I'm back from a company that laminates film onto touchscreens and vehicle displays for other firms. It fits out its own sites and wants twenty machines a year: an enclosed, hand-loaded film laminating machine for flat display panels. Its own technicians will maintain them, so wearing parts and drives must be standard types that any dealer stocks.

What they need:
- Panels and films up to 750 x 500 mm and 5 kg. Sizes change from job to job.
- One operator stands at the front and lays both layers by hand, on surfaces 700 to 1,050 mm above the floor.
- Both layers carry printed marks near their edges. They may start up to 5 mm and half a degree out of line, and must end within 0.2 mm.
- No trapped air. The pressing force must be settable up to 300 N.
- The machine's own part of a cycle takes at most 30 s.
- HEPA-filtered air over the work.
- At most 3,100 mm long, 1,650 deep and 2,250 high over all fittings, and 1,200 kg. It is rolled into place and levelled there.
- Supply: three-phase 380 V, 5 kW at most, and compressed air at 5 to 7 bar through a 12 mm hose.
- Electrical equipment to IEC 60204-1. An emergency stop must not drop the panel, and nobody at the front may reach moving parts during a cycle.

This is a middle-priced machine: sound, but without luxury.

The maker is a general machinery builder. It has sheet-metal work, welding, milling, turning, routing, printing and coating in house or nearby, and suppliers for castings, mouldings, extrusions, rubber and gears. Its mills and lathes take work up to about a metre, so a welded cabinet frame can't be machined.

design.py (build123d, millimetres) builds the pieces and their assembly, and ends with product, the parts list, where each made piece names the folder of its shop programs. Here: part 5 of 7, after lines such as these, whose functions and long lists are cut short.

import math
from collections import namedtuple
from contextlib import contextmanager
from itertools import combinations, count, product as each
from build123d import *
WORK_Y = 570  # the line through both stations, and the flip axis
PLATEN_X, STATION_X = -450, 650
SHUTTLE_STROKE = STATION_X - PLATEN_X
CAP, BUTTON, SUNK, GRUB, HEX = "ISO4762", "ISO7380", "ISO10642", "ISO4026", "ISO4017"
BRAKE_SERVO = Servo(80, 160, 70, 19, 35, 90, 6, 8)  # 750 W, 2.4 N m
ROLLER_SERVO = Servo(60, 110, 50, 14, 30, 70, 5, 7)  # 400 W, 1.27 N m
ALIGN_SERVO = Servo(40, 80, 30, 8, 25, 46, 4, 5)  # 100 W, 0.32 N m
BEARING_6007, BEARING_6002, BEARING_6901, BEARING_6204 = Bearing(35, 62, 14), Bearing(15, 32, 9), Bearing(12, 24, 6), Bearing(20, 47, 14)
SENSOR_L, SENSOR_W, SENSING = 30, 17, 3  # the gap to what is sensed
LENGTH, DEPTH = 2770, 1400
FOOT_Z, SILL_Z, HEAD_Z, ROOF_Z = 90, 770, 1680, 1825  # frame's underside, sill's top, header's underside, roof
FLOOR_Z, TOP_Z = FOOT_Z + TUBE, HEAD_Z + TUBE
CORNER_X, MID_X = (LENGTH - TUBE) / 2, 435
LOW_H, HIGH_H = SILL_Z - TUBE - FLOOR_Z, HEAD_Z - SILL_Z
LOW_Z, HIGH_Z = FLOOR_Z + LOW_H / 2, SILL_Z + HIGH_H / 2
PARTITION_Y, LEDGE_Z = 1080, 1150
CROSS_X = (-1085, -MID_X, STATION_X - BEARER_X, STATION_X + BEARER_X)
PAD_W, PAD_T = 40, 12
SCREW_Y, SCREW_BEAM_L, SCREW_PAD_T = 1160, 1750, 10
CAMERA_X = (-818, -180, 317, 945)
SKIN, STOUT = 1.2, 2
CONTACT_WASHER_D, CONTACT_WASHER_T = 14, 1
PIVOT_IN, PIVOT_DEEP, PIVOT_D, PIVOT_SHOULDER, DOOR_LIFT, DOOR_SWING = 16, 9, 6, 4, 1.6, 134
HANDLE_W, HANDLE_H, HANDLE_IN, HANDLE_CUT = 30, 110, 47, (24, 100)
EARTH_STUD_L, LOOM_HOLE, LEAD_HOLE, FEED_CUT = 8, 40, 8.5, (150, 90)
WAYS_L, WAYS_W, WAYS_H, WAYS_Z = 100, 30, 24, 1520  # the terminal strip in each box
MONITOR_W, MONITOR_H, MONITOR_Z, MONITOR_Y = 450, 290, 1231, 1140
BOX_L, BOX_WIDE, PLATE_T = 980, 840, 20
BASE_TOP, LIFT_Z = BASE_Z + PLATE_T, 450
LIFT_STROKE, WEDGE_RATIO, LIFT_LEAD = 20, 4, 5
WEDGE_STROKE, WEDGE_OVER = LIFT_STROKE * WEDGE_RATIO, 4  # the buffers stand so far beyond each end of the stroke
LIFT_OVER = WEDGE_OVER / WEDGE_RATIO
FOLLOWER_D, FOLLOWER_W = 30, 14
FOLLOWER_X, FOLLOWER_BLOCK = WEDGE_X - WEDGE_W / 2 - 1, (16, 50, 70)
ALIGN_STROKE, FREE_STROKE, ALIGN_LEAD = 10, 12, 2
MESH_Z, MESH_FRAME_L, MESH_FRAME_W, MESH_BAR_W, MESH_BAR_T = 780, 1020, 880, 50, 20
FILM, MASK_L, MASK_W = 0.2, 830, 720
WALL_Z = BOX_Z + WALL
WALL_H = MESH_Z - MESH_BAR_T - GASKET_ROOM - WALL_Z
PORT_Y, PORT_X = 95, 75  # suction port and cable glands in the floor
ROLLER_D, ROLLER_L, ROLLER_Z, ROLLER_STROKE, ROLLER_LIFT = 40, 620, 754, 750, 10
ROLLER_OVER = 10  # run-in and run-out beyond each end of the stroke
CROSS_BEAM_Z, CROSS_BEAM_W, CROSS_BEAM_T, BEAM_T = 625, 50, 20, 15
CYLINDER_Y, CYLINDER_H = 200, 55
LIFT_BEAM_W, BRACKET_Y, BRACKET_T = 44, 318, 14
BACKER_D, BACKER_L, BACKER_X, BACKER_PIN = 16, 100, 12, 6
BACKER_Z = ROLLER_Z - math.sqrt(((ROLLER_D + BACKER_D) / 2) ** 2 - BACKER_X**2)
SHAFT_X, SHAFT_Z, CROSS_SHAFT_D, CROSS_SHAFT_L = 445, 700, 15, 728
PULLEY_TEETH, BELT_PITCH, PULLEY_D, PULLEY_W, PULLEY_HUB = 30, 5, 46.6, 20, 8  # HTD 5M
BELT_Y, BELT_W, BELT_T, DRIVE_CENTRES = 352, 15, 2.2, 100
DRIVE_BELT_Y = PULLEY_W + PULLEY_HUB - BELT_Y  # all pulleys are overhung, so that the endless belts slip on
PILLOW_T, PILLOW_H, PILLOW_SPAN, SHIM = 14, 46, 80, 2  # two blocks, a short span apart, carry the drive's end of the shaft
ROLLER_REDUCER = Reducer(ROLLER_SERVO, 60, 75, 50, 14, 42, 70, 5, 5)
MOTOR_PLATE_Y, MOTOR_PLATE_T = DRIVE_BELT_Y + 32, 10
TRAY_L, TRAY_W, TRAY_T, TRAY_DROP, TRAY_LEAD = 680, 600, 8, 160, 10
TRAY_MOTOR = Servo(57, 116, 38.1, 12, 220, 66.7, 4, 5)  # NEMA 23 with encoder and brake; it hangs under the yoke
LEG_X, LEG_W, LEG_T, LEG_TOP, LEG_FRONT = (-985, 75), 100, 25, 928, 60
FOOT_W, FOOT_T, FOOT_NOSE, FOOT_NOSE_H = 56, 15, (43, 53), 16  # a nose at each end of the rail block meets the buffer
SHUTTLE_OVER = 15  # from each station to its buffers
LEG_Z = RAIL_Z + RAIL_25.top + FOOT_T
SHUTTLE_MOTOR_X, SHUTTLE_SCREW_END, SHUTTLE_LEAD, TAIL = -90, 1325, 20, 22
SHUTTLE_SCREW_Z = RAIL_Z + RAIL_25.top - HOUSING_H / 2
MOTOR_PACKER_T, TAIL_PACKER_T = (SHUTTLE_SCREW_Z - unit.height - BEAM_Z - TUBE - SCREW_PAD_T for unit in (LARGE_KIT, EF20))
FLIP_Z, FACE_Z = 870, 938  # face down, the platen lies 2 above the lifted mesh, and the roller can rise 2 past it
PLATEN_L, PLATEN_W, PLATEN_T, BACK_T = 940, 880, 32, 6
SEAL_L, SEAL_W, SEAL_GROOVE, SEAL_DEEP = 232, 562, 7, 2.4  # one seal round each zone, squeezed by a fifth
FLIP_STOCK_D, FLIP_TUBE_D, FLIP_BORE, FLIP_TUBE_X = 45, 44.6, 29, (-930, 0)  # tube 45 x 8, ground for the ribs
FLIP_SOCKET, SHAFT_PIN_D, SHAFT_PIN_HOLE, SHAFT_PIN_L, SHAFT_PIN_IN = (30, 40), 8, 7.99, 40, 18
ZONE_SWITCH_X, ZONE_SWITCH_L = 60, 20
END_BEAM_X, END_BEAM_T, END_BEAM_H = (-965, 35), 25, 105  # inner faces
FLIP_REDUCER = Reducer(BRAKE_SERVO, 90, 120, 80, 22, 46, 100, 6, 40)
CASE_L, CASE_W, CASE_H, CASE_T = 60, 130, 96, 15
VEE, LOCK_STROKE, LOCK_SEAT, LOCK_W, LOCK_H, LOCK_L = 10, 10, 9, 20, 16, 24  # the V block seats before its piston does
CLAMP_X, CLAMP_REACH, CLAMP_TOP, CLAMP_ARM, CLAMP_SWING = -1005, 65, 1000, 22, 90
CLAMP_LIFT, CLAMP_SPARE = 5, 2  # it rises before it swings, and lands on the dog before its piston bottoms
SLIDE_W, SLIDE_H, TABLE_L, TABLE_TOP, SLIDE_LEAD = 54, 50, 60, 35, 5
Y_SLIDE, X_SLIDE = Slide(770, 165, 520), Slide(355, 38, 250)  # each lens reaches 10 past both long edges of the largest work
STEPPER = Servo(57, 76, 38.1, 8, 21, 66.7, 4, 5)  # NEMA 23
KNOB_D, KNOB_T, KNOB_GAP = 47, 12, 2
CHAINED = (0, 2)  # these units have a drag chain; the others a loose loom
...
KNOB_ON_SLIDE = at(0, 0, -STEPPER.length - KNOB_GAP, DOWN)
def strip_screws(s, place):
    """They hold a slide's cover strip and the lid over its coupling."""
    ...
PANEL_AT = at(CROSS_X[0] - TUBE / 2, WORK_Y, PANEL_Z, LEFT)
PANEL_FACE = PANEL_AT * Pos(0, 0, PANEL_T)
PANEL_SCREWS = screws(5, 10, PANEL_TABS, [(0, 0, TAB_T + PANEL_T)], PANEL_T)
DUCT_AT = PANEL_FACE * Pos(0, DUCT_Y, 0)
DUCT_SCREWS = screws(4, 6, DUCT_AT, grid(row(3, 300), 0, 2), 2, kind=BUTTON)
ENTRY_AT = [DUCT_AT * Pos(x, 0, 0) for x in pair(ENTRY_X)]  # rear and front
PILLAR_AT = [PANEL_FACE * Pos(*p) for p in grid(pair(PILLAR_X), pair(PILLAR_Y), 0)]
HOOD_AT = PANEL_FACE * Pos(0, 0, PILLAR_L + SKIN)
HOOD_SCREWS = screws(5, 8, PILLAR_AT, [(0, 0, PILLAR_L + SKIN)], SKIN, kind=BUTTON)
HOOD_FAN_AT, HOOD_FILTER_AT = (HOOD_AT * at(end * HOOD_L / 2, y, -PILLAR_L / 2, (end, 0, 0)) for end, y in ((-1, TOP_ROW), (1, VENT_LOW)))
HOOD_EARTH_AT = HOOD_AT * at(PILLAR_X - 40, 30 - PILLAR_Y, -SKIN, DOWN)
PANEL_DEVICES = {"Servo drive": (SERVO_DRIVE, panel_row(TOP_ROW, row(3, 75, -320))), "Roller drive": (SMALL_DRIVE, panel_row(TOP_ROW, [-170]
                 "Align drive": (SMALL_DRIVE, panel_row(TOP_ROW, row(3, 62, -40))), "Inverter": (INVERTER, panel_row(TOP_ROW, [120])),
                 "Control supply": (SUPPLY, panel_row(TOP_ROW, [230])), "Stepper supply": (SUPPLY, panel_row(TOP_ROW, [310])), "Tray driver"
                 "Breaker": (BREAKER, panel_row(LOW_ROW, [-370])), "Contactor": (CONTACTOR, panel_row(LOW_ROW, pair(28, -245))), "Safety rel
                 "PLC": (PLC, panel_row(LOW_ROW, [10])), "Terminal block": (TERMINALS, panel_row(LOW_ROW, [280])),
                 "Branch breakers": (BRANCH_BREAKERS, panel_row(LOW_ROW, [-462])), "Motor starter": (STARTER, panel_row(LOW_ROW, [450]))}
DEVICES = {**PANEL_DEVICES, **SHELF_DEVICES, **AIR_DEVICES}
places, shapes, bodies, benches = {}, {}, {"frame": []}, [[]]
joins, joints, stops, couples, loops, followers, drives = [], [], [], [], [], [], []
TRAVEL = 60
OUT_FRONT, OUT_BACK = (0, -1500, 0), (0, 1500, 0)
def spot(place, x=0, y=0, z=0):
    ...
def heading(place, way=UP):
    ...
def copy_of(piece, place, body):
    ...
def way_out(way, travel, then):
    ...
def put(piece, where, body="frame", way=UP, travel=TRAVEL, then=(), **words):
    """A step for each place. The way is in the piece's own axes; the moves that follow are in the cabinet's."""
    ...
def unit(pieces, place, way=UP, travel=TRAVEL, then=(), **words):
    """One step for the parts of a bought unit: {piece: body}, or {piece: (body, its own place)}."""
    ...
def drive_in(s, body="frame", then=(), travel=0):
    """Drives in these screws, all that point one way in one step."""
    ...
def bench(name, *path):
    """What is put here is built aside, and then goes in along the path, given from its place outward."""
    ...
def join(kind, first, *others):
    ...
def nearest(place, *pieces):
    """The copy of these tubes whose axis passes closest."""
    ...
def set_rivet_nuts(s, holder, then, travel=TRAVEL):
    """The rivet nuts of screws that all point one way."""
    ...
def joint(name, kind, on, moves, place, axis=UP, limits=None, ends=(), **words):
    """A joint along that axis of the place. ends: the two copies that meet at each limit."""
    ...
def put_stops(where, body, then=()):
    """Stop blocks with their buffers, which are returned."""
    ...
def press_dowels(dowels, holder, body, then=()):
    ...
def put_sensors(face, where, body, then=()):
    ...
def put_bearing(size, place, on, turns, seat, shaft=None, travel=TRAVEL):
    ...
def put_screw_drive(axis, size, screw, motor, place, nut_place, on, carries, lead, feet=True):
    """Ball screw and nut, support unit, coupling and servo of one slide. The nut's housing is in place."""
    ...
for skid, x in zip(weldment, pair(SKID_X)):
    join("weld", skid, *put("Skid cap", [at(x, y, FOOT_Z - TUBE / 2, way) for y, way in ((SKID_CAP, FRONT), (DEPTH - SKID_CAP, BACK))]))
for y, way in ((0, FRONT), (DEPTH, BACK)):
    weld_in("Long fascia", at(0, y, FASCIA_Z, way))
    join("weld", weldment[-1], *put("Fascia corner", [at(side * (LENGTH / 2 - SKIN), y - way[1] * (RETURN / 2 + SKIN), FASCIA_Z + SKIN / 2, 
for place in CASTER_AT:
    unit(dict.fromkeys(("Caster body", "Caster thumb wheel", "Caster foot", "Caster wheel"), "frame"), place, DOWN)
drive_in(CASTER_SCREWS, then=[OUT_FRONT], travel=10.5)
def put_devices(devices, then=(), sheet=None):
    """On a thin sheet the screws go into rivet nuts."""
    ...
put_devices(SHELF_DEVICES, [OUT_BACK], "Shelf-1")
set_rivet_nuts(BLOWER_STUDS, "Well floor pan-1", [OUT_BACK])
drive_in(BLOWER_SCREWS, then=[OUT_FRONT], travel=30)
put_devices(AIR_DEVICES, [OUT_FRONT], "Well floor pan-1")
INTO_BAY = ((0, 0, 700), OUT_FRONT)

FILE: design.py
with bench("lift base", *INTO_BAY):
    put("Base plate", BASE_AT)
    put("Wedge rail", WEDGE_RAIL_AT)
    drive_in(WEDGE_RAIL_SCREWS)
    put_sensors("End", WEDGE_SENSOR_AT, "frame")
    put("Rail block 15", WEDGE_BLOCK_AT, "wedges", LEFT, 80)
    with bench("wedge frame", (0, 0, 100)):
        wedge_frame, = put("Wedge frame", WEDGE_FRAME_AT, "wedges")
        put("Nut housing", LIFT_NUT_AT * HOUSING_ON_NUT, "wedges", BACK)
        drive_in(LIFT_HOUSING_SCREWS, "wedges")
    drive_in(WEDGE_FRAME_SCREWS, "wedges")
    wedges = put("Wedge", WEDGE_AT, "wedges")
    drive_in(WEDGE_SCREWS, "wedges")
    wedge_buffers = put_stops(WEDGE_STOP_AT, "frame")
    put("Post bushing", BUSHING_AT)
    drive_in(BUSHING_SCREWS)
    put("Motor riser", RISER_AT)
    drive_in(RISER_SCREWS)
    put("Lock nut", nut_places(JACK_SCREWS))
    drive_in(JACK_SCREWS)
put("Level shim", LEVEL_SHIM_AT, path=[[-PAD_W - 15, 0, 0], [0, 0, -60], list(OUT_FRONT)])
drive_in(BASE_SCREWS, then=INTO_BAY)
joint("wedges", "slide", "frame", "wedges", WEDGE_AT[0], BACK, (-WEDGE_OVER, WEDGE_STROKE + WEDGE_OVER), [(wedge_frame, buffer) for buffer in wedge_buffers[:2]])
drives.append({"joint": "wedges", "rated": 2700, "peak": 8100, "speed": 40, "brake": True,
               "by": put_screw_drive("wedges", "Large", "Lift", "Brake servo", LIFT_KIT_AT, LIFT_NUT_AT, "frame", "wedges", LIFT_LEAD)})

# Alignment: U pushes along X; V and W along Y, together to shift and against each other to turn.
with bench("lift plate", *INTO_BAY):
    put("Lift plate", LIFT_AT, "lift")
    put("Guide post", POST_AT, "lift", DOWN)
    put("Post cap", [place * Pos(0, 0, PLATE_T) for place in POST_AT], "lift")
    drive_in(POST_SCREWS, "lift")
    put("Follower block", FOLLOWER_AT, "lift", FRONT)
    drive_in(FOLLOWER_SCREWS, "lift")
    joint("lift", "slide", "frame", "lift", POST_AT[0], UP, (-LIFT_OVER, LIFT_STROKE + LIFT_OVER))
    for k, place in enumerate(FOLLOWER_AT, 1):
        unit({"Follower stud": "lift", "Follower roller": f"follower {k}"}, place, travel=30)
        put("Follower nut", place * at(0, 0, -FOLLOWER_BLOCK[0], DOWN), "lift", travel=15)
        joint(f"follower {k}", "hinge", "lift", f"follower {k}", place * Pos(0, 0, FOLLOWER_W / 2))
    followers.append({"joint": "lift", "between": ["Follower roller-1", wedges[0]], "toward": -1})
    for axis, place in MODULE_AT.items():
        lower, upper = f"align {axis}", f"align {axis} cross"
        base, low, high, _ = unit({"Module base": "lift", "Module lower slide": lower, "Module upper slide": upper, "Module ring": "box"}, place)
        joint(lower, "slide", "lift", lower, place * Pos(0, 0, 12), RIGHT, pair(ALIGN_STROKE), [(low, base)] * 2)
        joint(upper, "slide", lower, upper, place * Pos(0, 0, 40), BACK, pair(FREE_STROKE), [(high, low)] * 2)
        if axis == "U":
            joint("align turn", "hinge", upper, "box", place * Pos(0, 0, 55), UP, pair(1))
        else:
            loops.append({"between": [upper, "box"], "at": spot(place, z=55), "axis": list(UP)})
    drive_in(MODULE_SCREWS, "lift")
    for axis in "UVW":
        drives.append({"joint": f"align {axis}", "rated": 900, "peak": 2700, "speed": 20,
                       "by": put_screw_drive(f"align {axis}", "Small", "Align", "Align servo", ALIGN_KIT_AT[axis], ALIGN_NUT_AT[axis], "lift", f"align {axis}", ALIGN_LEAD)})


def put_reducer(name, r, place, on, output, motor, grip, follows):
    """A planetary reducer on the plate that is there, and its servo."""
    turns = f"{name.lower()} rotor"
    _, hub, carrier = unit({f"{name} reducer": on, f"{name} reducer input": turns, f"{name} reducer output": output}, place, DOWN)
    drive_in(reducer_screws(r, place, grip), on)
    case, rotor = unit({motor: on, f"{motor} rotor": turns}, motor_on(r, place), DOWN)
    drive_in(motor_screws(r.servo, motor_on(r, place)), on)
    join("clamp", hub, rotor)
    joint(turns, "hinge", on, turns, motor_on(r, place), follows[1])
    couples.append({"follows": turns, "drive": follows[0], "ratio": r.ratio, "between": [hub, carrier], "unit": True})
    return carrier, [case, rotor]


with bench("suction box", *INTO_BAY):
    press_dowels(WALL_PINS, *put("Box floor", FLOOR_AT, "box"), "box")
    for k, wall in enumerate(put("Box side wall", SIDE_WALL_AT, "box", BACK)):
        press_dowels(ROLLER_RAIL_PINS[2 * k:2 * k + 2], wall, "box")
    put("Roller rail", ROLLER_RAIL_AT, "box")
    drive_in(ROLLER_RAIL_SCREWS, "box")
    put("Rail block 15", ROLLER_BLOCK_AT, "roller carriage", path=[[-140, 0, 0]])
    roller_buffers = put_stops(ROLLER_STOP_AT, "box")
    put_sensors("Top", ROLLER_SENSOR_AT, "box")
    put("Box idler wall", END_WALL_AT[0], "box")
    put("Box drive wall", END_WALL_AT[1], "box")
    drive_in(FLOOR_SCREWS, "box")
    drive_in(CORNER_SCREWS, "box")
    put("Rim block", RIM_AT, "box")
    drive_in(RIM_SCREWS, "box")
    put("Suction port", PORT_AT, "box")
    drive_in(PORT_SCREWS, "box")
    put("Lead gland", GLAND_AT[0], "box")
    put("Cable gland", GLAND_AT[1:], "box")  # with sealing inserts, bored for their leads and tubes; the inserts aren't drawn

    # Tray lift
    put_sensors("Top", [TRAY_SENSOR_AT], "box")
    tray_bushings = put("Tray bushing", TRAY_BUSH_AT, "box", DOWN)
    drive_in(TRAY_BUSH_SCREWS, "box")
    with bench("yoke", (0, 0, -300)):
        put("Yoke", YOKE_AT, "tray")
        tray_motor = unit({"Tray motor": "tray", "Tray screw": "tray screw", "Tray nut": ("box", TRAY_NUT_AT)}, YOKE_AT, DOWN, 240)
        drive_in(motor_screws(TRAY_MOTOR, YOKE_AT), "tray")
        tray_rods = put("Tray rod", TRAY_ROD_AT, "tray")
        drive_in(YOKE_SCREWS, "tray")
        high_stops = put("Short stop sleeve", TRAY_ROD_AT, "tray", travel=TRAY_ROD_L + 5)
    drive_in(TRAY_NUT_SCREWS, "box")
    low_stops = put("Long stop sleeve", [TRAY_AT * Pos(*p, -LOW_STOP_L) for p in TRAY_ROD_XY], "tray")
    for guide, *sleeves in zip(tray_rods, low_stops, high_stops):
        join("press", guide, *sleeves)
    joint("tray", "slide", "box", "tray", TRAY_BUSH_AT[0], UP, (-TRAY_DROP, 0), [(low_stops[0], tray_bushings[0]), (high_stops[0], tray_bushings[0])])
    joint("tray screw", "hinge", "tray", "tray screw", YOKE_AT)
    couples.append({"follows": "tray screw", "drive": "tray", "ratio": -360 / TRAY_LEAD, "between": tray_motor[1:], "unit": True})
    drives.append({"joint": "tray", "by": tray_motor[:2], "rated": 250, "peak": 380, "speed": 110, "brake": True})

    # Roller travel: servo, reducer, short belt, cross shaft, two long belts
    with bench("roller drive", (-80, 0, 0), (0, 0, 300)):
        put("Motor plate", ROLLER_REDUCER_AT, "box")
        carrier, roller_motor = put_reducer("Roller", ROLLER_REDUCER, ROLLER_REDUCER_AT, "box", "drive pulley", "Roller servo", MOTOR_PLATE_T, ("drive pulley", UP))
        drive_pulley, = put("Drive pulley", ROLLER_REDUCER_AT * Pos(0, 0, MOTOR_PLATE_Y - DRIVE_BELT_Y), "drive pulley")
        join("clamp", drive_pulley, carrier)
    drive_in(MOTOR_PLATE_SCREWS, "box")
    joint("drive pulley", "hinge", "box", "drive pulley", ROLLER_REDUCER_AT)
    pulleys = {}
    for end, body in enumerate(("idler shaft", "cross shaft")):
        shaft_at = STATION * at((-SHAFT_X, SHAFT_X)[end], 0, SHAFT_Z, FRONT)
        with bench(body, (0, 0, 200)):
            shaft, = put("Cross shaft", shaft_at, body)
            for place in PILLOW_AT[end]:
                pillow, = put("Pillow block", place, "box", travel=CROSS_SHAFT_L / 2 + 20)
                put_bearing(6002, place * Pos(0, 0, PILLOW_T - BEARING_6002.width), "box", body, pillow, shaft, CROSS_SHAFT_L / 2 + 20)  # the inner ring is a push fit on h6
            pulleys[body] = put("Pulley", [on_shaft(end, y) for y in PULLEY_Y[end]], body, travel=80)
            join("clamp", shaft, *pulleys[body])
        put("Belt shim", [place * SHIM_ON_PILLOW for place in PILLOW_AT[end]], "box", path=[[0, 0, 200]])
        drive_in(PILLOW_SCREWS[end], "box")
        joint(body, "hinge", "box", body, shaft_at)

    # Roller carriage: two cylinders lift the roller's beam
    with bench("roller unit", (100, 0, 0), (0, 0, 250)):
        put("Cross beam", CROSS_BEAM_AT, "roller carriage")
        cheeks = put("Carriage cheek", CHEEK_AT, "roller carriage", BACK)
        drive_in(CROSS_BEAM_SCREWS, "roller carriage")
        cylinders = [unit({"Roller cylinder": "roller carriage", "Roller cylinder table": "roller beam"}, place) for place in CYLINDER_AT]
        drive_in(CYLINDER_SCREWS, "roller carriage")
        with bench("roller beam", (0, 0, 60)):
            put("Roller beam", LIFT_BEAM_AT, "roller beam")
            cradle, = put("Backer cradle", CRADLE_AT, "roller beam")
            drive_in(CRADLE_SCREWS, "roller beam")
            for k, x in enumerate(pair(BACKER_X), 1):
                place = PARKED * at(x, 0, BACKER_Z, FRONT)
                put("Backer", place, f"backer {k}", BACK)
                join("press", cradle, *put("Backer pin", place * Pos(0, 0, -60), "roller beam", travel=130))
                joint(f"backer {k}", "hinge", "roller beam", f"backer {k}", place)
        drive_in(LIFT_BEAM_SCREWS, "roller beam")
        roller_at = PARKED * at(0, 0, ROLLER_Z, FRONT)
        with bench("roller", (0, 0, 60)):
            core, = put("Roller core", roller_at, "roller")
            stubs = put("Roller stub", [PARKED * at(0, side * ROLLER_L / 2, ROLLER_Z, (0, side, 0)) for side in (-1, 1)], "roller")
            join("press", core, *stubs)
            join("glue", core, *put("Roller cover", roller_at, "roller", travel=ROLLER_L + 20))
            for place, stub in zip(BRACKET_AT, stubs):
                outer, inner = unit({"Bearing 6901 outer": "roller beam", "Bearing 6901 inner": "roller"}, place * Pos(0, 0, BRACKET_T - BEARING_6901.width), DOWN)
                join("press", inner, stub)
                join("press", outer, *put("Roller bracket", place, "roller beam", DOWN))
        drive_in(BRACKET_SCREWS, "roller beam")
    drive_in(CHEEK_SCREWS, "roller carriage")
    belt_clamps = put("Belt clamp", BELT_CLAMP_AT, "roller carriage", path=[[60, 0, 0], [0, 0, 200]])
    drive_in(BELT_CLAMP_SCREWS, "roller carriage", [(80, 0, 0), (0, 0, 200)])
    # The belts are endless, and are slipped over the overhung pulleys while motor plate and blocks are slack
    drive_belt, = put("Drive belt", STATION * at(SHAFT_X, DRIVE_BELT_Y, SHAFT_Z - DRIVE_CENTRES / 2, FRONT, UP), "box", in_place="wound")
    belts = put("Roller belt", [STATION * at(0, y, SHAFT_Z, FRONT) for y in pair(BELT_Y)], "box", in_place="wound")
    put("Belt jaw", BELT_CLAMP_AT, "roller carriage", travel=20)
    drive_in(JAW_SCREWS, "roller carriage")
    joint("roller travel", "slide", "box", "roller carriage", ROLLER_BLOCK_AT[1] * Pos(0, 0, 10), RIGHT, (-ROLLER_OVER, ROLLER_STROKE + ROLLER_OVER), zip(cheeks[1:] * 2, roller_buffers[2:]), after={"tray": -TRAY_DROP})
    joint("roller lift", "slide", "roller carriage", "roller beam", CYLINDER_AT[0] * Pos(0, 0, 30), UP, (0, ROLLER_LIFT), [cylinders[0]] * 2)
    joint("roller", "hinge", "roller beam", "roller", roller_at)
    couples += [{"follows": "cross shaft", "drive": "roller travel", "ratio": 360 / (PULLEY_TEETH * BELT_PITCH), "between": [pulleys["cross shaft"][1], belt_clamps[0]], "belt": belts[0]},
                {"follows": "idler shaft", "drive": "cross shaft", "between": [pulleys["idler shaft"][1], pulleys["cross shaft"][2]], "belt": belts[1]},
                {"follows": "drive pulley", "drive": "cross shaft", "between": [drive_pulley, pulleys["cross shaft"][0]], "belt": drive_belt}]
    drives += [{"joint": "roller travel", "by": roller_motor, "rated": 230, "peak": 690, "speed": 500},
               {"joint": "roller lift", "by": cylinders[0], "rated": 400, "peak": 550, "speed": 30}]  # the force of both cylinders, which share one valve
drive_in(RING_SCREWS, "box", [(0, 0, 400), OUT_FRONT])
put("Tray", TRAY_AT, "tray")
drive_in(TRAY_SCREWS, "tray")
put("Rim gasket", STATION * Pos(0, 0, WALL_Z + WALL_H), "box")
with bench("mesh screen", (0, 0, 200), OUT_FRONT):
    bars = [name for piece, two in MESH_BAR_AT.items() for name in put(piece, two, "box")]
    for bar in bars[:2]:
        join("weld", bar, *bars[2:])
    mesh, = put("Mesh", STATION * Pos(0, 0, MESH_Z), "box")
    mesh_mask, = put("Mesh mask", STATION * Pos(0, 0, MESH_Z + FILM), "box")
    join("glue", mesh, *bars, mesh_mask, *put("Mesh border", STATION * Pos(0, 0, MESH_Z + FILM), "box"))
drive_in(MESH_SCREWS, "box")


# Shuttle: two rails, and a ball screw behind the rear one
OUT_LEFT = (-LENGTH, 0, 0)
for k, beam in enumerate(("Rail beam-1", "Rail beam-2")):
    set_rivet_nuts(BED_SCREWS[k], beam, [OUT_LEFT], 20)
    with bench(f"rail pad {k + 1}", (0, 0, 10), OUT_LEFT):
        put("Rail pad", BED_AT[k])
        drive_in(BED_JACKS[k])
    drive_in(BED_SCREWS[k], then=[OUT_LEFT])
    join("glue", beam, *put("Rail grout", GROUT_AT[k], in_place="poured"))
put("Shuttle rail", SHUTTLE_RAIL_AT, way=LEFT, travel=LENGTH)
drive_in(SHUTTLE_RAIL_SCREWS, then=[OUT_LEFT])
for k in (1, 0, 3, 2):
    put("Rail block 25", SHUTTLE_BLOCK_AT[k], "carriage", path=[list(OUT_LEFT)])
OVER_SILL = [(0, 0, 200), OUT_FRONT]
shuttle_buffers = [put_stops(SHUTTLE_STOP_AT[k::2], "frame", [(inward, 0, 0), *OVER_SILL])[0] for k, inward in enumerate((200, -200))]
put_sensors("Top", SHUTTLE_SENSOR_AT, "frame", [OUT_BACK])
put("Motor packer", MOTOR_PACKER_AT, travel=200, then=[OUT_BACK])
put("Tail packer", TAIL_PACKER_AT, travel=200, then=[OUT_BACK])
with bench("shuttle screw", (0, 0, 200), (-200, 0, 0), OUT_FRONT):
    put("Nut housing", SHUTTLE_HOUSING_AT, "carriage")
    shuttle_motor = put_screw_drive("shuttle", "Large", "Shuttle", "Shuttle servo", SHUTTLE_KIT_AT, SHUTTLE_NUT_AT, "frame", "carriage", SHUTTLE_LEAD, feet=False)
    tail = unit({"Tail support": "frame", "Tail bearing outer": "frame", "Tail bearing inner": "shuttle screw"}, TAIL_AT)
    join("press", tail[2], "Shuttle screw-1")  # a push fit with a circlip
drive_in(SHUTTLE_KIT_SCREWS, then=[OUT_BACK], travel=200)
drive_in(TAIL_SCREWS, then=[OUT_BACK], travel=200)
feet = put("Leg foot", FOOT_AT[:3], "carriage", travel=FOOT_NOSE_H + 10, then=[(100, 0, 0), *OVER_SILL])
put("Drive foot", FOOT_AT[3], "carriage", then=OVER_SILL)
drive_in(FOOT_SCREWS, "carriage", OVER_SILL)
drive_in(SHUTTLE_HOUSING_SCREWS, "carriage", OVER_SILL)

# Flip: the platen on its ribs and hollow shaft, between the two end beams
with bench("flip unit", (0, 0, 120), (500, 0, 0), OUT_FRONT):
    flip_tube, = put("Flip tube", FLIP_TUBE_AT, "platen")
    flip_stubs = put("Drive stub", STUB_AT[0], "platen") + put("Suction stub", STUB_AT[1], "platen")
    join("press", flip_tube, *flip_stubs)
    join("press", *put("Shaft pin", SHAFT_PIN_AT * Pos(0, 0, -SHAFT_PIN_L / 2), "platen"), flip_tube, flip_stubs[0])
    put("Rib", RIB_AT[::-1], "platen", DOWN, PLATEN_L)
    drive_in(RIB_KEY_SCREWS, "platen")
    put("Hose elbow", SHAFT_PORT_AT, "platen")
    with bench("platen", (0, 0, 60)):
        platen, = put("Platen", PLATEN_AT, "platen")
        put("Platen seal", [PLATEN_AT * Pos(x, 0, SEAL_DEEP - 3) for x in ZONE_X], "platen", DOWN)
        put("Back plate", BACK_PLATE_AT, "platen", DOWN)
        drive_in(BACK_PLATE_SCREWS, "platen")
        put("Hose elbow", PLATEN_PORT_AT, "platen")
        put("Zone switch", ZONE_SWITCH_AT, "platen")
        dog, = put("Dog", DOG_AT, "platen", LEFT)
        drive_in(DOG_SCREWS, "platen")
        join("glue", platen, *put("Platen mask", PLATEN_AT * Pos(0, 0, PLATEN_T), "platen"))
    drive_in(RIB_SCREWS, "platen")
    with bench("drive beam", (-150, 0, 0)):
        end_beams = put("Drive beam", END_BEAM_AT[0], "carriage")
        press_dowels(REST_PINS, end_beams[0], "carriage")
        rests = put("Rest block", REST_AT, "carriage")
        drive_in(REST_SCREWS, "carriage")
        put_sensors("End", FLIP_SENSOR_AT, "carriage")
    end_beams += put("Suction beam", END_BEAM_AT[1], "carriage")
    for place, beam, stub in zip(FLIP_CAP_AT, end_beams, flip_stubs):
        put_bearing(6007, place * Pos(0, 0, -BEARING_6007.width), "carriage", "platen", beam, stub)
    put("Bearing cap", FLIP_CAP_AT[0], "carriage")
    with bench("suction inlet", (60, 0, 0)):
        union, = put("Union cap", FLIP_CAP_AT[1], "carriage")
        join("press", union, *put("Lip seal", FLIP_CAP_AT[1] * at(0, 0, 9, DOWN), "carriage"))  # the outside air presses its lip shut
    drive_in(FLIP_CAP_SCREWS, "carriage")
    put("Suction elbow", FLIP_CAP_AT[1] * Pos(0, 0, UNION_L), "carriage")
    flip_coupling, = put("Flip coupling", FLIP_CAP_AT[0], "platen")
    for k, place in enumerate(CASE_CHEEK_AT):
        with bench(f"case cheek {k + 1}", (-60, 0, 0)):
            press_dowels(CASE_PINS[k], *put("Case cheek", place, "carriage"), "carriage")
    with bench("flip drive", (-60, 0, 0)):
        put("Case end", CASE_END_AT, "carriage")
        carrier, flip_motor = put_reducer("Flip", FLIP_REDUCER, FLIP_REDUCER_AT, "carriage", "platen", "Brake servo", CASE_T, ("flip", UP))
    drive_in(CASE_SCREWS, "carriage")
    join("clamp", flip_coupling, flip_stubs[0], carrier)
    put("Case lid", CASE_LID_AT, "carriage")
    drive_in(CASE_LID_SCREWS, "carriage")
    with bench("V lock", (-60, 0, 0)):
        lock = unit({"Lock cylinder": "carriage", "Lock piston": "V lock"}, LOCK_AT)
        v_block, = put("V block", LOCK_AT * at(0, 0, -LOCK_ROOT, DOWN), "V lock")
    drive_in(LOCK_SCREWS, "carriage")
    clamp = unit({"Clamp cylinder": "carriage", "Clamp piston": "clamp stroke", "Clamp rod": "clamp"}, CLAMP_AT, LEFT)
    drive_in(CLAMP_SCREWS, "carriage")
    with bench("clamp arm", (0, 0, 80)):
        put("Clamp arm", CLAMP_AT, "clamp")
        pressure_screw, = put("Pressure screw", CLAMP_AT * Pos(CLAMP_REACH, 0, FACE_Z - LEG_TOP), "clamp", travel=80)
        put("Lock nut", CLAMP_AT * at(CLAMP_REACH, 0, CLAMP_TOP - CLAMP_ARM - LEG_TOP, DOWN), "clamp")
    drive_in(ARM_SCREW, "clamp")
    drive_in(ARM_SET_SCREW, "clamp")
    for beam, dowels in zip(end_beams, END_BEAM_PINS):
        press_dowels(dowels, beam, "carriage")
    for piece, place, dowels in zip(("Front left leg", "Front right leg", "Rear left leg", "Rear right leg"), LEG_AT, LEG_PINS):
        press_dowels(dowels, *put(piece, place, "carriage"), "carriage")
    for s in END_BEAM_SCREWS:
        drive_in(s, "carriage")
    put("Tie bar", TIE_AT, "carriage", FRONT)
    drive_in(TIE_SCREWS, "carriage")
    put("Chain lug", CHAIN_LUG_AT * at(0, 0, 0, DOWN, LEFT), "carriage", DOWN)
    drive_in(CHAIN_LUG_SCREWS, "carriage")
drive_in(LEG_SCREWS, "carriage", [(60, 0, 0), OUT_FRONT], 340)
UNCLAMPED = {"clamp stroke": CLAMP_LIFT, "clamp": -CLAMP_SWING}
FACE_DOWN = {**UNCLAMPED, "flip": -180}
joint("shuttle", "slide", "frame", "carriage", SHUTTLE_BLOCK_AT[0] * Pos(0, 0, 15), RIGHT, (-SHUTTLE_OVER, SHUTTLE_STROKE + SHUTTLE_OVER), zip(feet, shuttle_buffers))
joint("clamp stroke", "slide", "carriage", "clamp stroke", CLAMP_AT * Pos(0, 0, -52), UP, (0, CLAMP_LIFT), [(pressure_screw, dog), clamp[:2]])
joint("clamp", "hinge", "clamp stroke", "clamp", CLAMP_AT * Pos(0, 0, -48), UP, (-CLAMP_SWING, 0), after={"clamp stroke": CLAMP_LIFT})
joint("flip", "hinge", "carriage", "platen", AXIS_AT, RIGHT, (-180, 0), [(dog, rest) for rest in rests[::-1]], after=UNCLAMPED)
joint("V lock", "slide", "carriage", "V lock", LOCK_AT, DOWN, (0, LOCK_SEAT), [lock, (v_block, dog)], after=FACE_DOWN)
drives += [{"joint": "shuttle", "by": shuttle_motor, "rated": 680, "peak": 2000, "speed": 500, "brake": True},
           {"joint": "flip", "by": flip_motor, "rated": 60, "peak": 120, "speed": 90, "brake": True},
           {"joint": "clamp stroke", "by": clamp[:2], "rated": 100, "peak": 140, "speed": 30},
           {"joint": "clamp", "by": clamp[1:], "rated": 1, "peak": 1.4, "speed": 180},
           {"joint": "V lock", "by": lock, "rated": 240, "peak": 340, "speed": 50}]

# The electrical plate is wired on the bench
with bench("electrical plate", (-500, 0, 0)):
    panel, = put("Electrical plate", PANEL_AT)
    for entry in put("Cable entry", ENTRY_AT):
        join("snap", entry, panel)
    join("glue", panel, *put("Hood seal", PANEL_FACE))
    put("Wiring duct", DUCT_AT)
    drive_in(DUCT_SCREWS)
    put_devices(PANEL_DEVICES)
drive_in(PANEL_SCREWS)
put("Hood pillar", PILLAR_AT, travel=300)
with bench("hood", (-500, 0, 0)):
    hood, = put("Switchgear hood", HOOD_AT)
    join("weld", *put("Earth stud", HOOD_EARTH_AT), hood)
    for piece, place in (("Hood fan", HOOD_FAN_AT), ("Hood filter", HOOD_FILTER_AT)):
        join("snap", *put(piece, place, travel=80), hood)
drive_in(HOOD_SCREWS, travel=100)

# Operator's panels
def put_device(pieces, where, nut="Panel nut", inner=None, sheet=STOUT):
    """A device goes in from outside; its nut follows from behind, or its barbs catch."""
    for place in where:
        device, *others = unit(dict.fromkeys(pieces, "frame"), place)
        if inner:
            join(inner, device, *others)
        if nut:
            put(nut, place * at(0, 0, -sheet, DOWN))
        else:
            join("snap", device, "Left control box-1" if place.position.X < 0 else "Right control box-1")


put_device(("Emergency stop", "Emergency stop head"), ESTOP_AT)
put_device(("Start button", "Start button cap"), START_AT)
put_device(("Stop button", "Stop button cap"), [HALT_AT])
put_device(("Power lamp", "Power lamp lens"), [LAMP_AT])
put_device(("Buzzer",), [BUZZER_AT])
put_device(("Regulator", "Regulator knob"), [REGULATOR_AT], inner="press")
put_device(("Pressure gauge", "Gauge dial"), [GAUGE_AT], nut=None, inner="glue")
put_device(("Pressure switch", "Pressure switch display"), SWITCH_AT, nut=None)
unit({"Touchscreen": "frame", "Touchscreen glass": "frame"}, SCREEN_AT)
drive_in(SCREEN_SCREWS, then=[(0, 100, 0), (-500, 0, 0)])
for side, place, lead_hole, outward in zip(BOX_AT, CURTAIN_AT, LEAD_HOLE_AT, ((-500, 0, 0), (500, 0, 0))):
    join("snap", *put("Lead grommet", lead_hole, then=[OUT_FRONT]), f"{side} control box-1")
    curtain, curtain_window, curtain_foot = unit(dict.fromkeys(("Light curtain", "Curtain window", "Curtain foot"), "frame"), place)
    join("glue", curtain, curtain_window)  # these parts come as one sealed bar
    join("clamp", curtain_foot, curtain_window)
    drive_in(curtain_screws(place), then=[(0, 100, 0), outward])
    with bench(f"{side.lower()} box back", (0, WAYS_H + 2, 0), outward):
        back, = put(f"{side} box back", BACK_AT[side])
        join("snap", *put("Loom grommet", BACK_AT[side] * at(0, BACK_HOLE_Z - HIGH_Z, 0, DOWN)), back)
        put("Terminal strip", WAYS_AT[side])
        drive_in(WAYS_SCREWS[side])
    drive_in(BACK_SCREWS[side], then=[outward])

# Decks, doors and covers
put("Left rear deck", REAR_DECK_AT[0], travel=25, then=[(450, 0, 0), (0, 0, 280), OUT_FRONT])
put("Right rear deck", REAR_DECK_AT[1], travel=305, then=[(-400, 0, 0), OUT_FRONT])
put("End deck", END_DECK_AT, then=[(500, 0, 0)])
for s in REAR_DECK_SCREWS:
    drive_in(s, then=[OUT_BACK])
join("snap", *put("Deck grommet", FEED_AT, travel=20, then=[OUT_BACK]), "Left rear deck-1")
for k, wall in enumerate(NICHE_WALL_AT, 1):
    for point in NICHE_HOLES:
        join("snap", *put("Loom grommet", wall * Pos(*point, 0), then=[OUT_FRONT]), f"Niche wall-{k}")
drive_in(END_DECK_SCREWS, then=[(500, 0, 0)])


def way_to_pivot(o, pivot):
    """The pivots are screwed in from inside the cabinet."""
    x, y, z = spot(pivot, z=15)
    inward = [-50 * v for v in heading(o.place)]
    if o.height == LOW_H:
        return [(25, 0, 0), (0, 0, LOW_Z - z), (0, DEPTH - 150 - y, 0), (25, 0, 0), OUT_BACK]  # between the leaves and the switchgear's hood
    return [inward, (0, 0, (1060 if z < HIGH_Z else 1500) - z), ((math.copysign(850, x) if abs(x) > MID_X else 0) - x - inward[0], 0, 0), OUT_FRONT]


for piece, openings in DOORS.items():
    for o in openings:
        outside = [[200 * v for v in heading(o.place)]]
        set_rivet_nuts(catch_screws(catch_place(o)), nearest(catch_place(o), *DOOR_RAILS), outside)
        catch, = put("Door catch", catch_place(o), then=outside)
        drive_in(catch_screws(catch_place(o)), then=outside, travel=TRAVEL)
        for side, place in zip((1, -1), leaf_places(o)):
            body = f"{piece.lower()} {len(places.get(piece, ())) + 1}"
            pivots = pivot_places(o, side)
            for pivot in pivots:
                set_rivet_nuts(pivot_thread(pivot), nearest(pivot, *DOOR_RAILS), outside)
            put("Door washer", pivots[0], then=outside)
            with bench(body, *outside):
                leaf, = put(piece, place, body)
                join("weld", leaf, *put("Earth stud", earth_place(o, side), body), *put("Door keeper", keeper_place(o, side), body, DOWN))
                if o.height == HIGH_H:  # spot welded
                    join("weld", leaf, *put("Door stiffener", place * Pos(0, 0, -SKIN), body, DOWN))
                join("snap", unit({"Door handle": body, "Handle flap": body}, place * Pos(HANDLE_IN - leaf_size(o)[0] / 2, 0, 0))[0], leaf)
            for pivot in pivots:
                put("Door pivot", pivot, travel=15, then=way_to_pivot(o, pivot))
            joint(body, "hinge", "frame", body, pivots[0], (0, 0, side), (0, DOOR_SWING), [(leaf, catch), (leaf, nearest(pivots[0], "Corner post", "Upper post"))])
for piece, openings in COVERS.items():
    for o in openings:
        past_boxes = [(0, 0, -60), (-math.copysign(400, o.place.position.X), 0, 0), OUT_FRONT] * (o in NICHE_BAYS)
        with bench(f"{piece.lower()} {len(places.get(piece, ())) + 1}", [100 * v for v in heading(o.place)], *past_boxes):
            put(piece, o.place)
            if piece == "Inlet cover":
                join("weld", "Inlet cover-1", *put("Earth stud", INLET_EARTH_AT))
                for fitting, nut, place in (("Cable gland", "Gland nut", INLET_AT), ("Air coupling", "Panel nut", AIR_AT), ("Main switch", "Panel nut", ISOLATOR_AT)):
                    put_device((fitting,), [place], nut, sheet=SKIN)
                for grommet in put("Loom grommet", EXHAUST_AT):
                    join("snap", grommet, "Inlet cover-1")
        washers = [copy_of("Contact washer", seat * Pos(0, 0, -CONTACT_WASHER_T), "frame") for seat in cover_screws(o).seats]
        benches[-1].append({"put": washers, **way_out(heading(o.place), 100, past_boxes)})
        drive_in(cover_screws(o), then=past_boxes, travel=100)

# Camera units, each built on the bench and screwed under its hanger
def put_slide(name, kind, s, place, table_z, on, carries, extras=()):
    turns, table_at = f"{name} screw", place * Pos(0, 0, table_z)
    body, screw, table, *_ = unit({f"{kind} slide": on, f"{kind} slide screw": turns, f"{kind} slide table": (carries, table_at), **dict(extras)}, place, FRONT if kind == "Long" else LEFT)
    motor = unit({"Stepper": on, "Stepper rotor": turns}, place * STEPPER_ON_SLIDE, DOWN)
    drive_in(motor_screws(STEPPER, place), on)
    drive_in(strip_screws(s, place), on)
    put("Hand knob", place * KNOB_ON_SLIDE, turns)
    drive_in(screws(4, 8, place * KNOB_ON_SLIDE, [(STEPPER.shaft / 2 + 8, 0, KNOB_T / 2 - 0.5)], 0, RIGHT, GRUB), turns)
    join("clamp", screw, motor[1])
    low = s.start + TABLE_L / 2 - table_z
    joint(name, "slide", on, carries, table_at, UP, (low, low + s.travel), [(table, body)] * 2)
    joint(turns, "hinge", on, turns, place)
    couples.append({"follows": turns, "drive": name, "ratio": -360 / SLIDE_LEAD, "between": [screw, table], "unit": True})
    drives.append({"joint": name, "by": motor, "rated": 300, "peak": 600, "speed": 50})


for k in range(len(CAMERA_X)):
    along, across, focus = (f"camera {k + 1} {axis}" for axis in ("Y", "X", "focus"))
    with bench(f"camera {k + 1}", (0, 0, -150), OUT_FRONT):
        put_slide(along, "Long", Y_SLIDE, Y_SLIDE_AT[k], Y_TABLE, "frame", along)
        put("Slide adapter", ADAPTER_AT[k], along, DOWN)
        drive_in(adapter_screws(k), along)
        put_slide(across, "Cross", X_SLIDE, X_SLIDE_AT[k], X_TABLE[k], along, across, {"Cross slide switch": (along, X_SLIDE_AT[k] * Pos(0, 0, X_SLIDE.length - 45))})
        drive_in(cross_slide_screws(k), along)
        if k in CHAINED:
            put("Chain bracket", chain_bracket_place(k), along)
            drive_in(chain_bracket_screws(k), along)
        with bench(f"focus stage {k + 1}", (0, -60, 0)):
            put("Head plate", HEAD_AT[k], across)
            stage = unit({"Focus stage": (across, STAGE_AT[k] * Pos(0, 0, STAGE_T)), "Focus slider": focus}, SLIDER_AT[k])
            drive_in(stage_screws(k), across)
        drive_in(head_screws(k), across)
        with bench(f"optics {k + 1}", (0, -60, 0)):
            put("Camera plate", MOUNT_AT[k], focus)
            put("Camera spacer", MOUNT_AT[k] * Pos(0, CAMERA_Y, MOUNT_T), focus)
            put("Camera", MOUNT_AT[k], focus)
            drive_in(camera_screws(k), focus)
            put("Lens", MOUNT_AT[k] * at(0, CAMERA_Y - CAMERA_L / 2, OPTICAL_Z, FRONT), focus)
            unit({"Coaxial light": focus}, MOUNT_AT[k])
            benches[-1][-1]["put"] += [copy_of("Light lid screw", MOUNT_AT[k] * Pos(*p), focus) for p in grid(pair(23), pair(23, LIGHT_Y), MOUNT_T + LIGHT_D)]
            drive_in(light_screws(k), focus)
        drive_in(mount_screws(k), focus)
    joint(focus, "slide", across, focus, SLIDER_AT[k], BACK, (HEAD_DROP[k] - FOCUS_STROKE, HEAD_DROP[k]), [stage] * 2, holds_by=stage)
drive_in(HANGER_SCREWS)

# Filter units and monitor
for place, turn in zip(FFU_AT, (0, 180)):
    case = unit(dict.fromkeys(("Filter unit case", "Filter pack", "Filter fan", "Filter unit handle"), "frame"), place * Rot(0, 0, turn), travel=120)[0]
    join("rests", case, *(f"Long rail-{len(places['Long rail']) - k}" for k in (0, 1)))
for pieces, x, y in ((("Monitor", "Monitor screen"), 5, MONITOR_Y), (("Mouse",), 285, 1185), (("Socket box", "Socket plug"), -258, 1190)):
    join("rests", unit(dict.fromkeys(pieces, "frame"), Pos(x, y, LEDGE_Z), FRONT, 300, [(0, 0, -200), OUT_FRONT])[0], "Shelf-1")


# ================================================================ Cables and hoses
cables = []
BLACK, GREY, ORANGE, BLUE, CLEAR, EARTH = "black rubber", "#7d8085 rubber", "#e07a1e rubber", "#2f6fd0 plastic", "#c4c6c6 plastic", "#9ab520 plastic"
X, Y, Z = (lambda v: (v, None, None)), (lambda v: (None, v, None)), (lambda v: (None, None, v))


def route(d, finish, *stops):
    """A cable from corner to corner. X(), Y() and Z() go along one axis; a body's name or a bend radius holds for the corners after it."""
    corners, body, bend = [], "frame", 4 * d
    for stop in stops:
        if isinstance(stop, str):
            body = stop
        elif isinstance(stop, int):
            bend = stop
        else:
            point = Vector(*(v if v is not None else tuple(corners[-1][0])[k] for k, v in enumerate(stop)))
            corners += [(point, body, bend)] * (not corners or (point - corners[-1][0]).length > 1)
    legs = [b[0] - a[0] for a, b in zip(corners, corners[1:])]
    marks = [(corners[0][1], corners[0][0], legs[0])]
    for k, (before, after) in enumerate(zip(legs, legs[1:]), 1):
        point, body, bend = corners[k]
        reach = min(bend, before.length / (1.02 if k == 1 else 2.04), after.length / (1.02 if k == len(legs) - 1 else 2.04))
        marks += [(body, point - before.normalized() * reach, before), (corners[k + 1][1], point + after.normalized() * reach, after)]
    marks.append((corners[-1][1], corners[-1][0], legs[-1]))
    cables.append({"d": d, "finish": finish, "through": [[body, [round(v, 1) for v in p], [round(v, 3) for v in way.normalized()]] for body, p, way in marks]})


def into(place, x, y, z, way=UP, stand=40):
    """The last two corners of a lead that ends at this point of a part."""
    return [spot(place, *(v + stand * w for v, w in zip((x, y, z), way))), spot(place, x, y, z)]


def terminal(piece, k=0, plug=0, stand=40):
    size, where = DEVICES[piece]
    return into(where[k], 0, (plug - 0.5) * size.height / 2, size.deep + 10, stand=stand)


DUCT_Z, LANE_Y, OVER_HOOD = PANEL_Z + DUCT_Y, RAIL_Y[1] + 36, 740
lanes = ((n % 4, DUCT_Z - 21 + 10.5 * (n // 4 % 5)) for n in count())


def to_duct(piece, k=0, plug=0):
    """From a device into its lane of the duct."""
    lane, z = next(lanes)
    return lane, [*terminal(piece, k, plug)[::-1], Z(z), X(CROSS_X[0] - 40 - 12 * lane)]


def from_panel(piece, k=0, plug=0, front=False):
    """Along the duct and out through the plate: at the front and up over the hood, or to the lane behind the rear rail's posts."""
    lane, way = to_duct(piece, k, plug)
    way.append(Y(ENTRY_AT[front].position.Y + (-1 if front else 1) * (11 * lane - 8)))
    return [*way, X(CROSS_X[0] + 8 * lane), Z(OVER_HOOD)] if front else [*way, X(CROSS_X[0] + 70 - 10 * lane), Y(LANE_Y + 10 * lane)]


def between(d, finish, first, second):
    """A lead between two devices on the plate: through the duct, or straight across to a neighbour."""
    start, end = terminal(*first), terminal(*second)
    if abs(start[0][1] - end[0][1]) < 80:
        out = min(start[0][0], end[0][0])
        route(d, finish, start[1], X(out), (out, *end[1][1:]), end[1])
    else:
        route(d, finish, *to_duct(*first)[1], Y(end[0][1]), X(end[0][0]), *end)


def servo_leads(servo, place, drive, k, *way):
    """Power with brake, and encoder."""
    for plug, (d, finish, share) in enumerate(((8, ORANGE, 0.55), (6, GREY, 0.85))):
        route(d, finish, *from_panel(drive, k, plug), *way, *into(place, servo.flange / 2 + 10, 0, -share * servo.length, RIGHT, 34))


def sensor_lead(place, *way):
    route(4, BLACK, *way, *into(place, 8, 0, SENSOR_W, stand=16))


# Mains and supplies
INLET, AIR_IN, ISOLATOR = map(spot, (INLET_AT, AIR_AT, ISOLATOR_AT))
route(13, BLACK, (INLET[0], DEPTH + 60, INLET[2]), Y(DEPTH - 110), Z(ISOLATOR[2]), Y(DEPTH - 42))
route(13, BLACK, *from_panel("Breaker")[:-1], Y(1180), Z(ISOLATOR[2]), X(ISOLATOR[0]), Y(DEPTH - 42))
EARTH_POINT, INLET_EARTH = into(FRAME_EARTH_AT, 0, 0, EARTH_STUD_L, stand=70), into(INLET_EARTH_AT, 0, 0, EARTH_STUD_L, stand=50)

route(4, EARTH, (INLET[0], DEPTH - 14, INLET[2]), Y(DEPTH - 70), Z(EARTH_POINT[0][2]), X(INLET[0] + 80), Y(EARTH_POINT[0][1]), *EARTH_POINT)
route(4, EARTH, *INLET_EARTH[::-1], Z(FLOOR_Z + 20), Y(DEPTH - 150), Z(INLET_EARTH[0][2]), Y(EARTH_POINT[0][1]), Z(EARTH_POINT[0][2]), *EARTH_POINT)
route(4, EARTH, *from_panel("Terminal block"), Y(EARTH_POINT[0][1]), Z(EARTH_POINT[0][2]), *EARTH_POINT)
HOOD_EARTH = into(HOOD_EARTH_AT, 0, 0, EARTH_STUD_L, stand=100)
route(4, EARTH, *HOOD_EARTH[::-1], (HOOD_EARTH[0][0], *terminal("Terminal block")[0][1:]), terminal("Terminal block")[1])
FAN_PLUG = into(HOOD_FAN_AT, VENT_CUT / 2 - 3, -VENT_CUT / 2 + 3, -58, DOWN, 18)
route(4, BLUE, *to_duct("Terminal block")[1], Y(FAN_PLUG[0][1]), X(FAN_PLUG[0][0]), *FAN_PLUG)
between(10, BLACK, ("Breaker", 0, 1), ("Contactor", 0))
between(9, BLACK, ("Contactor", 0, 1), ("Contactor", 1, 1))
SERVO_DRIVES = [("Servo drive", 0), ("Servo drive", 1), ("Servo drive", 2), ("Roller drive", 0), ("Align drive", 0), ("Align drive", 1), ("Align drive", 2)]
for piece, k in (*SERVO_DRIVES, ("Stepper supply", 0)):
    between(8, BLACK, ("Contactor", 1), (piece, k, 1))
for piece in ("Inverter", "Motor starter", "Branch breakers"):
    between(9, BLACK, ("Breaker", 0, 1), (piece, 0, 1))
between(7, BLACK, ("Branch breakers",), ("Control supply",))
between(6, BLUE, ("Control supply", 0, 1), ("Terminal block",))
between(6, BLUE, ("Terminal block", 0, 1), ("PLC",))
between(6, BLUE, ("Terminal block", 0, 1), ("Safety relay",))
between(6, BLUE, ("Safety relay", 0, 1), ("Contactor", 0))
between(5, BLUE, ("Safety relay", 0, 1), SERVO_DRIVES[0])
between(5, BLUE, ("Safety relay", 0, 1), ("Tray driver",))
between(5, GREY, ("Safety relay", 0, 1), ("PLC", 0, 1))
for first, second in zip([("PLC", 0), *SERVO_DRIVES], SERVO_DRIVES):
    between(5, GREY, first, second)
for piece in ("Inverter", "Motor starter", "Tray driver"):
    between(5, GREY, ("PLC", 0, 1), (piece,))
between(6, BLUE, ("Stepper supply",), ("Tray driver",))
for x, feeder in zip(BLOWER_X, ("Motor starter", "Inverter")):
    route(8, BLACK, *from_panel(feeder), X(x), Z(540), Y(BLOWER_Y - 20), Z(FLOOR_Z + BLOWER_MOUNT + BLOWER_AXIS + 110))

# Air and suction
SERVICE, VALVES, PROPORTIONAL = (DEVICES[piece][1][0] for piece in ("Air service unit", "Valve bank", "Proportional valve"))
HOSE_Z = FLOOR_Z + BLOWER_MOUNT + 38
route(12, BLUE, spot(AIR_AT, z=-24), Y(1200), X(-1043), Y(AIR_Y + 200), (SERVICE.position.X - 25, AIR_Y + 110, AIR_IN[2]), Y(AIR_Y + AIR_SET.height / 2))
route(8, BLUE, spot(SERVICE, AIR_SET.width / 2, 0, 40), spot(VALVES, -VALVE_BANK.width / 2, 0, 40))
route(8, BLUE, spot(VALVES, VALVE_BANK.width / 2, 0, 40), spot(PROPORTIONAL, -PROPORTIONAL_VALVE.width / 2, 0, 40))
for source, piece, k, x in (("Safety relay", "Air service unit", 0, 10), ("Safety relay", "Valve bank", 0, -10), ("PLC", "Valve bank", 0, 10), ("PLC", "Proportional valve", 0, 10), ("PLC", "Suction valve", 0, 10), ("PLC", "Suction valve", 1, 10)):
    size, where = DEVICES[piece]
    route(5, GREY, *from_panel(source, plug=1), X(where[k].position.X + x), Y(1000), Z(380), Y(where[k].position.Y), Z(FLOOR_Z + size.deep + 10))
for x in BLOWER_X:
    route(32, CLEAR, (x - 30, BLOWER_Y - 130, HOSE_Z), Y(SUCTION_Y + SUCTION_VALVE.height / 2))
    route(32, GREY, (x + 30, BLOWER_Y - 130, HOSE_Z), Y(EXHAUST_Y), Z(EXHAUST_Z), Y(DEPTH + 2))  # the exhaust leaves by the back, away from the clean air
route(32, CLEAR, (BLOWER_X[1] - 30 + SUCTION_VALVE.width / 2, SUCTION_Y, HOSE_Z), X(STATION_X), Y(WORK_Y + PORT_Y), "box", spot(PORT_AT, z=38))

# Lower station: the leads rise behind the lift plate, or through its well into the box
DROP_X, LOW_RUN, BEHIND_PLATES = 150, 200, WORK_Y + BOX_WIDE / 2 + 20
servo_leads(BRAKE_SERVO, LIFT_KIT_AT, "Servo drive", 0, X(DROP_X), Z(LOW_RUN), Y(128), X(480), Z(LIFT_KIT_AT.position.Z))
for place in WEDGE_SENSOR_AT:
    sensor_lead(place, *from_panel("PLC"), X(STATION_X + 210), Z(BASE_TOP + 33), Y(place.position.Y + 8))
ALIGN_Z = ALIGN_KIT_AT["U"].position.Z
for k, (axis, x, way) in enumerate((("U", 640, [Y(760)]), ("V", 880, [Y(740)]), ("W", 660, [Y(740), X(394)]))):
    servo_leads(ALIGN_SERVO, ALIGN_KIT_AT[axis], "Align drive", k, X(DROP_X), Z(LOW_RUN + 30), X(x), Y(BEHIND_PLATES), Z(ALIGN_Z), "lift", *way)
INSIDE_Z = WALL_Z + 28


def through_gland(k):
    x, y, _ = spot(GLAND_AT[k])
    return [X(DROP_X + 40), Z(LOW_RUN - 30), Y(y), X(x), "box", Z(INSIDE_Z)]


ROLLER_MOTOR_AT = motor_on(ROLLER_REDUCER, ROLLER_REDUCER_AT)
servo_leads(ROLLER_SERVO, ROLLER_MOTOR_AT, "Roller drive", 0, *through_gland(2), Y(WORK_Y + 30), X(STATION_X + 280), (STATION_X + 360, WORK_Y + 80, INSIDE_Z), X(STATION_X + SHAFT_X), Z(ROLLER_MOTOR_AT.position.Z + 74))
for plug, share in enumerate((0.55, 0.85)):  # power with brake, and encoder; they hang in a loop under the yoke
    x, y, z = spot(YOKE_AT, TRAY_MOTOR.flange / 2 + 10, 0, -share * TRAY_MOTOR.length)
    route(6, GREY, *from_panel("Tray driver", plug=plug), X(DROP_X + 40), Z(LOW_RUN - 30), Y(y), X(x + 90 - 15 * plug), "tray", Z(z), X(x))
for place in ROLLER_SENSOR_AT:
    x, y, z = spot(place, 8, -SENSOR_W / 2, SENSOR_W / 2)
    route(4, BLACK, *from_panel("PLC"), *through_gland(y > WORK_Y), Y(y), X(x), Z(z))
x, y, z = spot(TRAY_SENSOR_AT, 8, -SENSOR_W / 2, SENSOR_W / 2)
route(4, BLACK, *from_panel("PLC"), X(DROP_X + 40), Z(LOW_RUN - 30), Y(WORK_Y + 55), X(x), "box", Z(z), Y(y))
for y, side in zip((345, 355), (-1, 1)):  # the roller's air lies in a loop along the rear wall, and reaches the cylinders on the side away from the tray
    route(6, BLUE, spot(PROPORTIONAL, PROPORTIONAL_VALVE.width / 2, side * 10, 30), X(DROP_X), (DROP_X + 150, WORK_Y + PORT_Y, FLOOR_Z + 30), X(STATION_X - PORT_X), "box", Z(INSIDE_Z), X(STATION_X - 140),
          Y(WORK_Y + 200), (STATION_X - 140, WORK_Y + y, WALL_Z + 5), X(STATION_X + 60), Z(CROSS_BEAM_Z - 10), "roller carriage", X(PARKED.position.X - 45), Z(CROSS_BEAM_Z + CROSS_BEAM_T + 12), Y(WORK_Y + side * CYLINDER_Y), X(PARKED.position.X - 20))

# Shuttle: its drag chain lies on the rear deck; drawn as the leads in it
servo_leads(BRAKE_SERVO, SHUTTLE_KIT_AT, "Servo drive", 1, X(-380), Y(1310), Z(SHUTTLE_SCREW_Z), X(SHUTTLE_MOTOR_X - 150))
for place in SHUTTLE_SENSOR_AT:
    route(4, BLACK, *from_panel("PLC"), X(place.position.X), Y(SCREW_Y + 50), Z(place.position.Z + SENSOR_W / 2), Y(SCREW_Y + SENSOR_W / 2))
LUG_Z, CHAIN_BEND_X = CHAIN_LUG_AT.position.Z + 52, LEG_X[0] - 130


def drag_chain(y):
    return [X(FEED_X), Y(FEED_Y + y), 68, Z(SILL_Z + 13), X(CHAIN_BEND_X), "carriage", Z(LUG_Z)]


UNDER_BEAM = LEG_TOP - END_BEAM_H - 8
TO_DRIVE_BEAM = [30, X(LEG_X[0] + 70), (LEG_X[0] + 70, 1120, SILL_Z + 16), X(LEG_X[0] - 100)]
for plug, (d, share) in enumerate(((8, 0.55), (6, 0.85))):
    end = into(motor_on(FLIP_REDUCER, FLIP_REDUCER_AT), BRAKE_SERVO.flange / 2 + 10, 0, -share * BRAKE_SERVO.length, RIGHT, 34)
    route(d, BLACK, *from_panel("Servo drive", 2, plug), *drag_chain(8 * plug - 30), *TO_DRIVE_BEAM[:-1], X(end[0][0]), *end)
for place in FLIP_SENSOR_AT:
    x, y, z = spot(place, 0, 0, SENSOR_W / 2)
    route(4, BLACK, *from_panel("PLC"), *drag_chain(-15), *TO_DRIVE_BEAM, Y(y), 12, Z(UNDER_BEAM), X(x + 12), (x + 12, y + math.copysign(30, WORK_Y - y), FLIP_Z - 30), (x, y, FLIP_Z - 30), Z(z - SENSOR_W / 2))
for k, place in enumerate(ZONE_SWITCH_AT):  # a slack loop under the shaft takes the half turn; from there the leads run through the ribs
    x, y, z = spot(place, z=ZONE_SWITCH_L)
    loop = FLIP_TUBE_X[0] - 18 + 4 * k
    route(3, BLACK, *from_panel("PLC"), *drag_chain(-18), *TO_DRIVE_BEAM, Y(WORK_Y - 130), 12, Z(UNDER_BEAM), X(loop), 30, Y(WORK_Y + 150), "platen", Z(FLIP_Z - 8), Y(y + 4 * k - 4), 12, X(x - 20), (x, y, FLIP_Z - 8), Z(z))
for y, end in ((-9, into(LOCK_AT, 0, -20, 30, FRONT, 64)), (-3, into(LOCK_AT, 0, -20, 8, FRONT, 64)), (3, into(CLAMP_AT, -CLAMP_HALF, 0, -34, LEFT, 65)), (9, into(CLAMP_AT, -CLAMP_HALF, 0, -52, LEFT, 65))):
    route(6, BLACK, spot(VALVES, 5 * y, VALVE_BANK.height / 2, 50), Y(AIR_Y + 110), Z(300), *drag_chain(y), *TO_DRIVE_BEAM, Y(end[0][1]), *end)
HOSE_HOLE, UNION = spot(LEG_AT[3], -28, FLIP_Z - LEG_Z, LEG_T), spot(FLIP_CAP_AT[1], 50, 0, UNION_L + UNION_RISE)
route(22, CLEAR, (BLOWER_X[0] - 30, SUCTION_Y - 20, FLOOR_Z + SUCTION_VALVE.deep), Z(330), *drag_chain(26), X(LEG_X[0] + 140), (LEG_X[0] + 340, 1220, SILL_Z + 50), (HOSE_HOLE[0] - 200, 1170, FLIP_Z), X(HOSE_HOLE[0]), Y(HOSE_HOLE[1] - 120), (UNION[0], UNION[1] + 120, FLIP_Z), UNION)
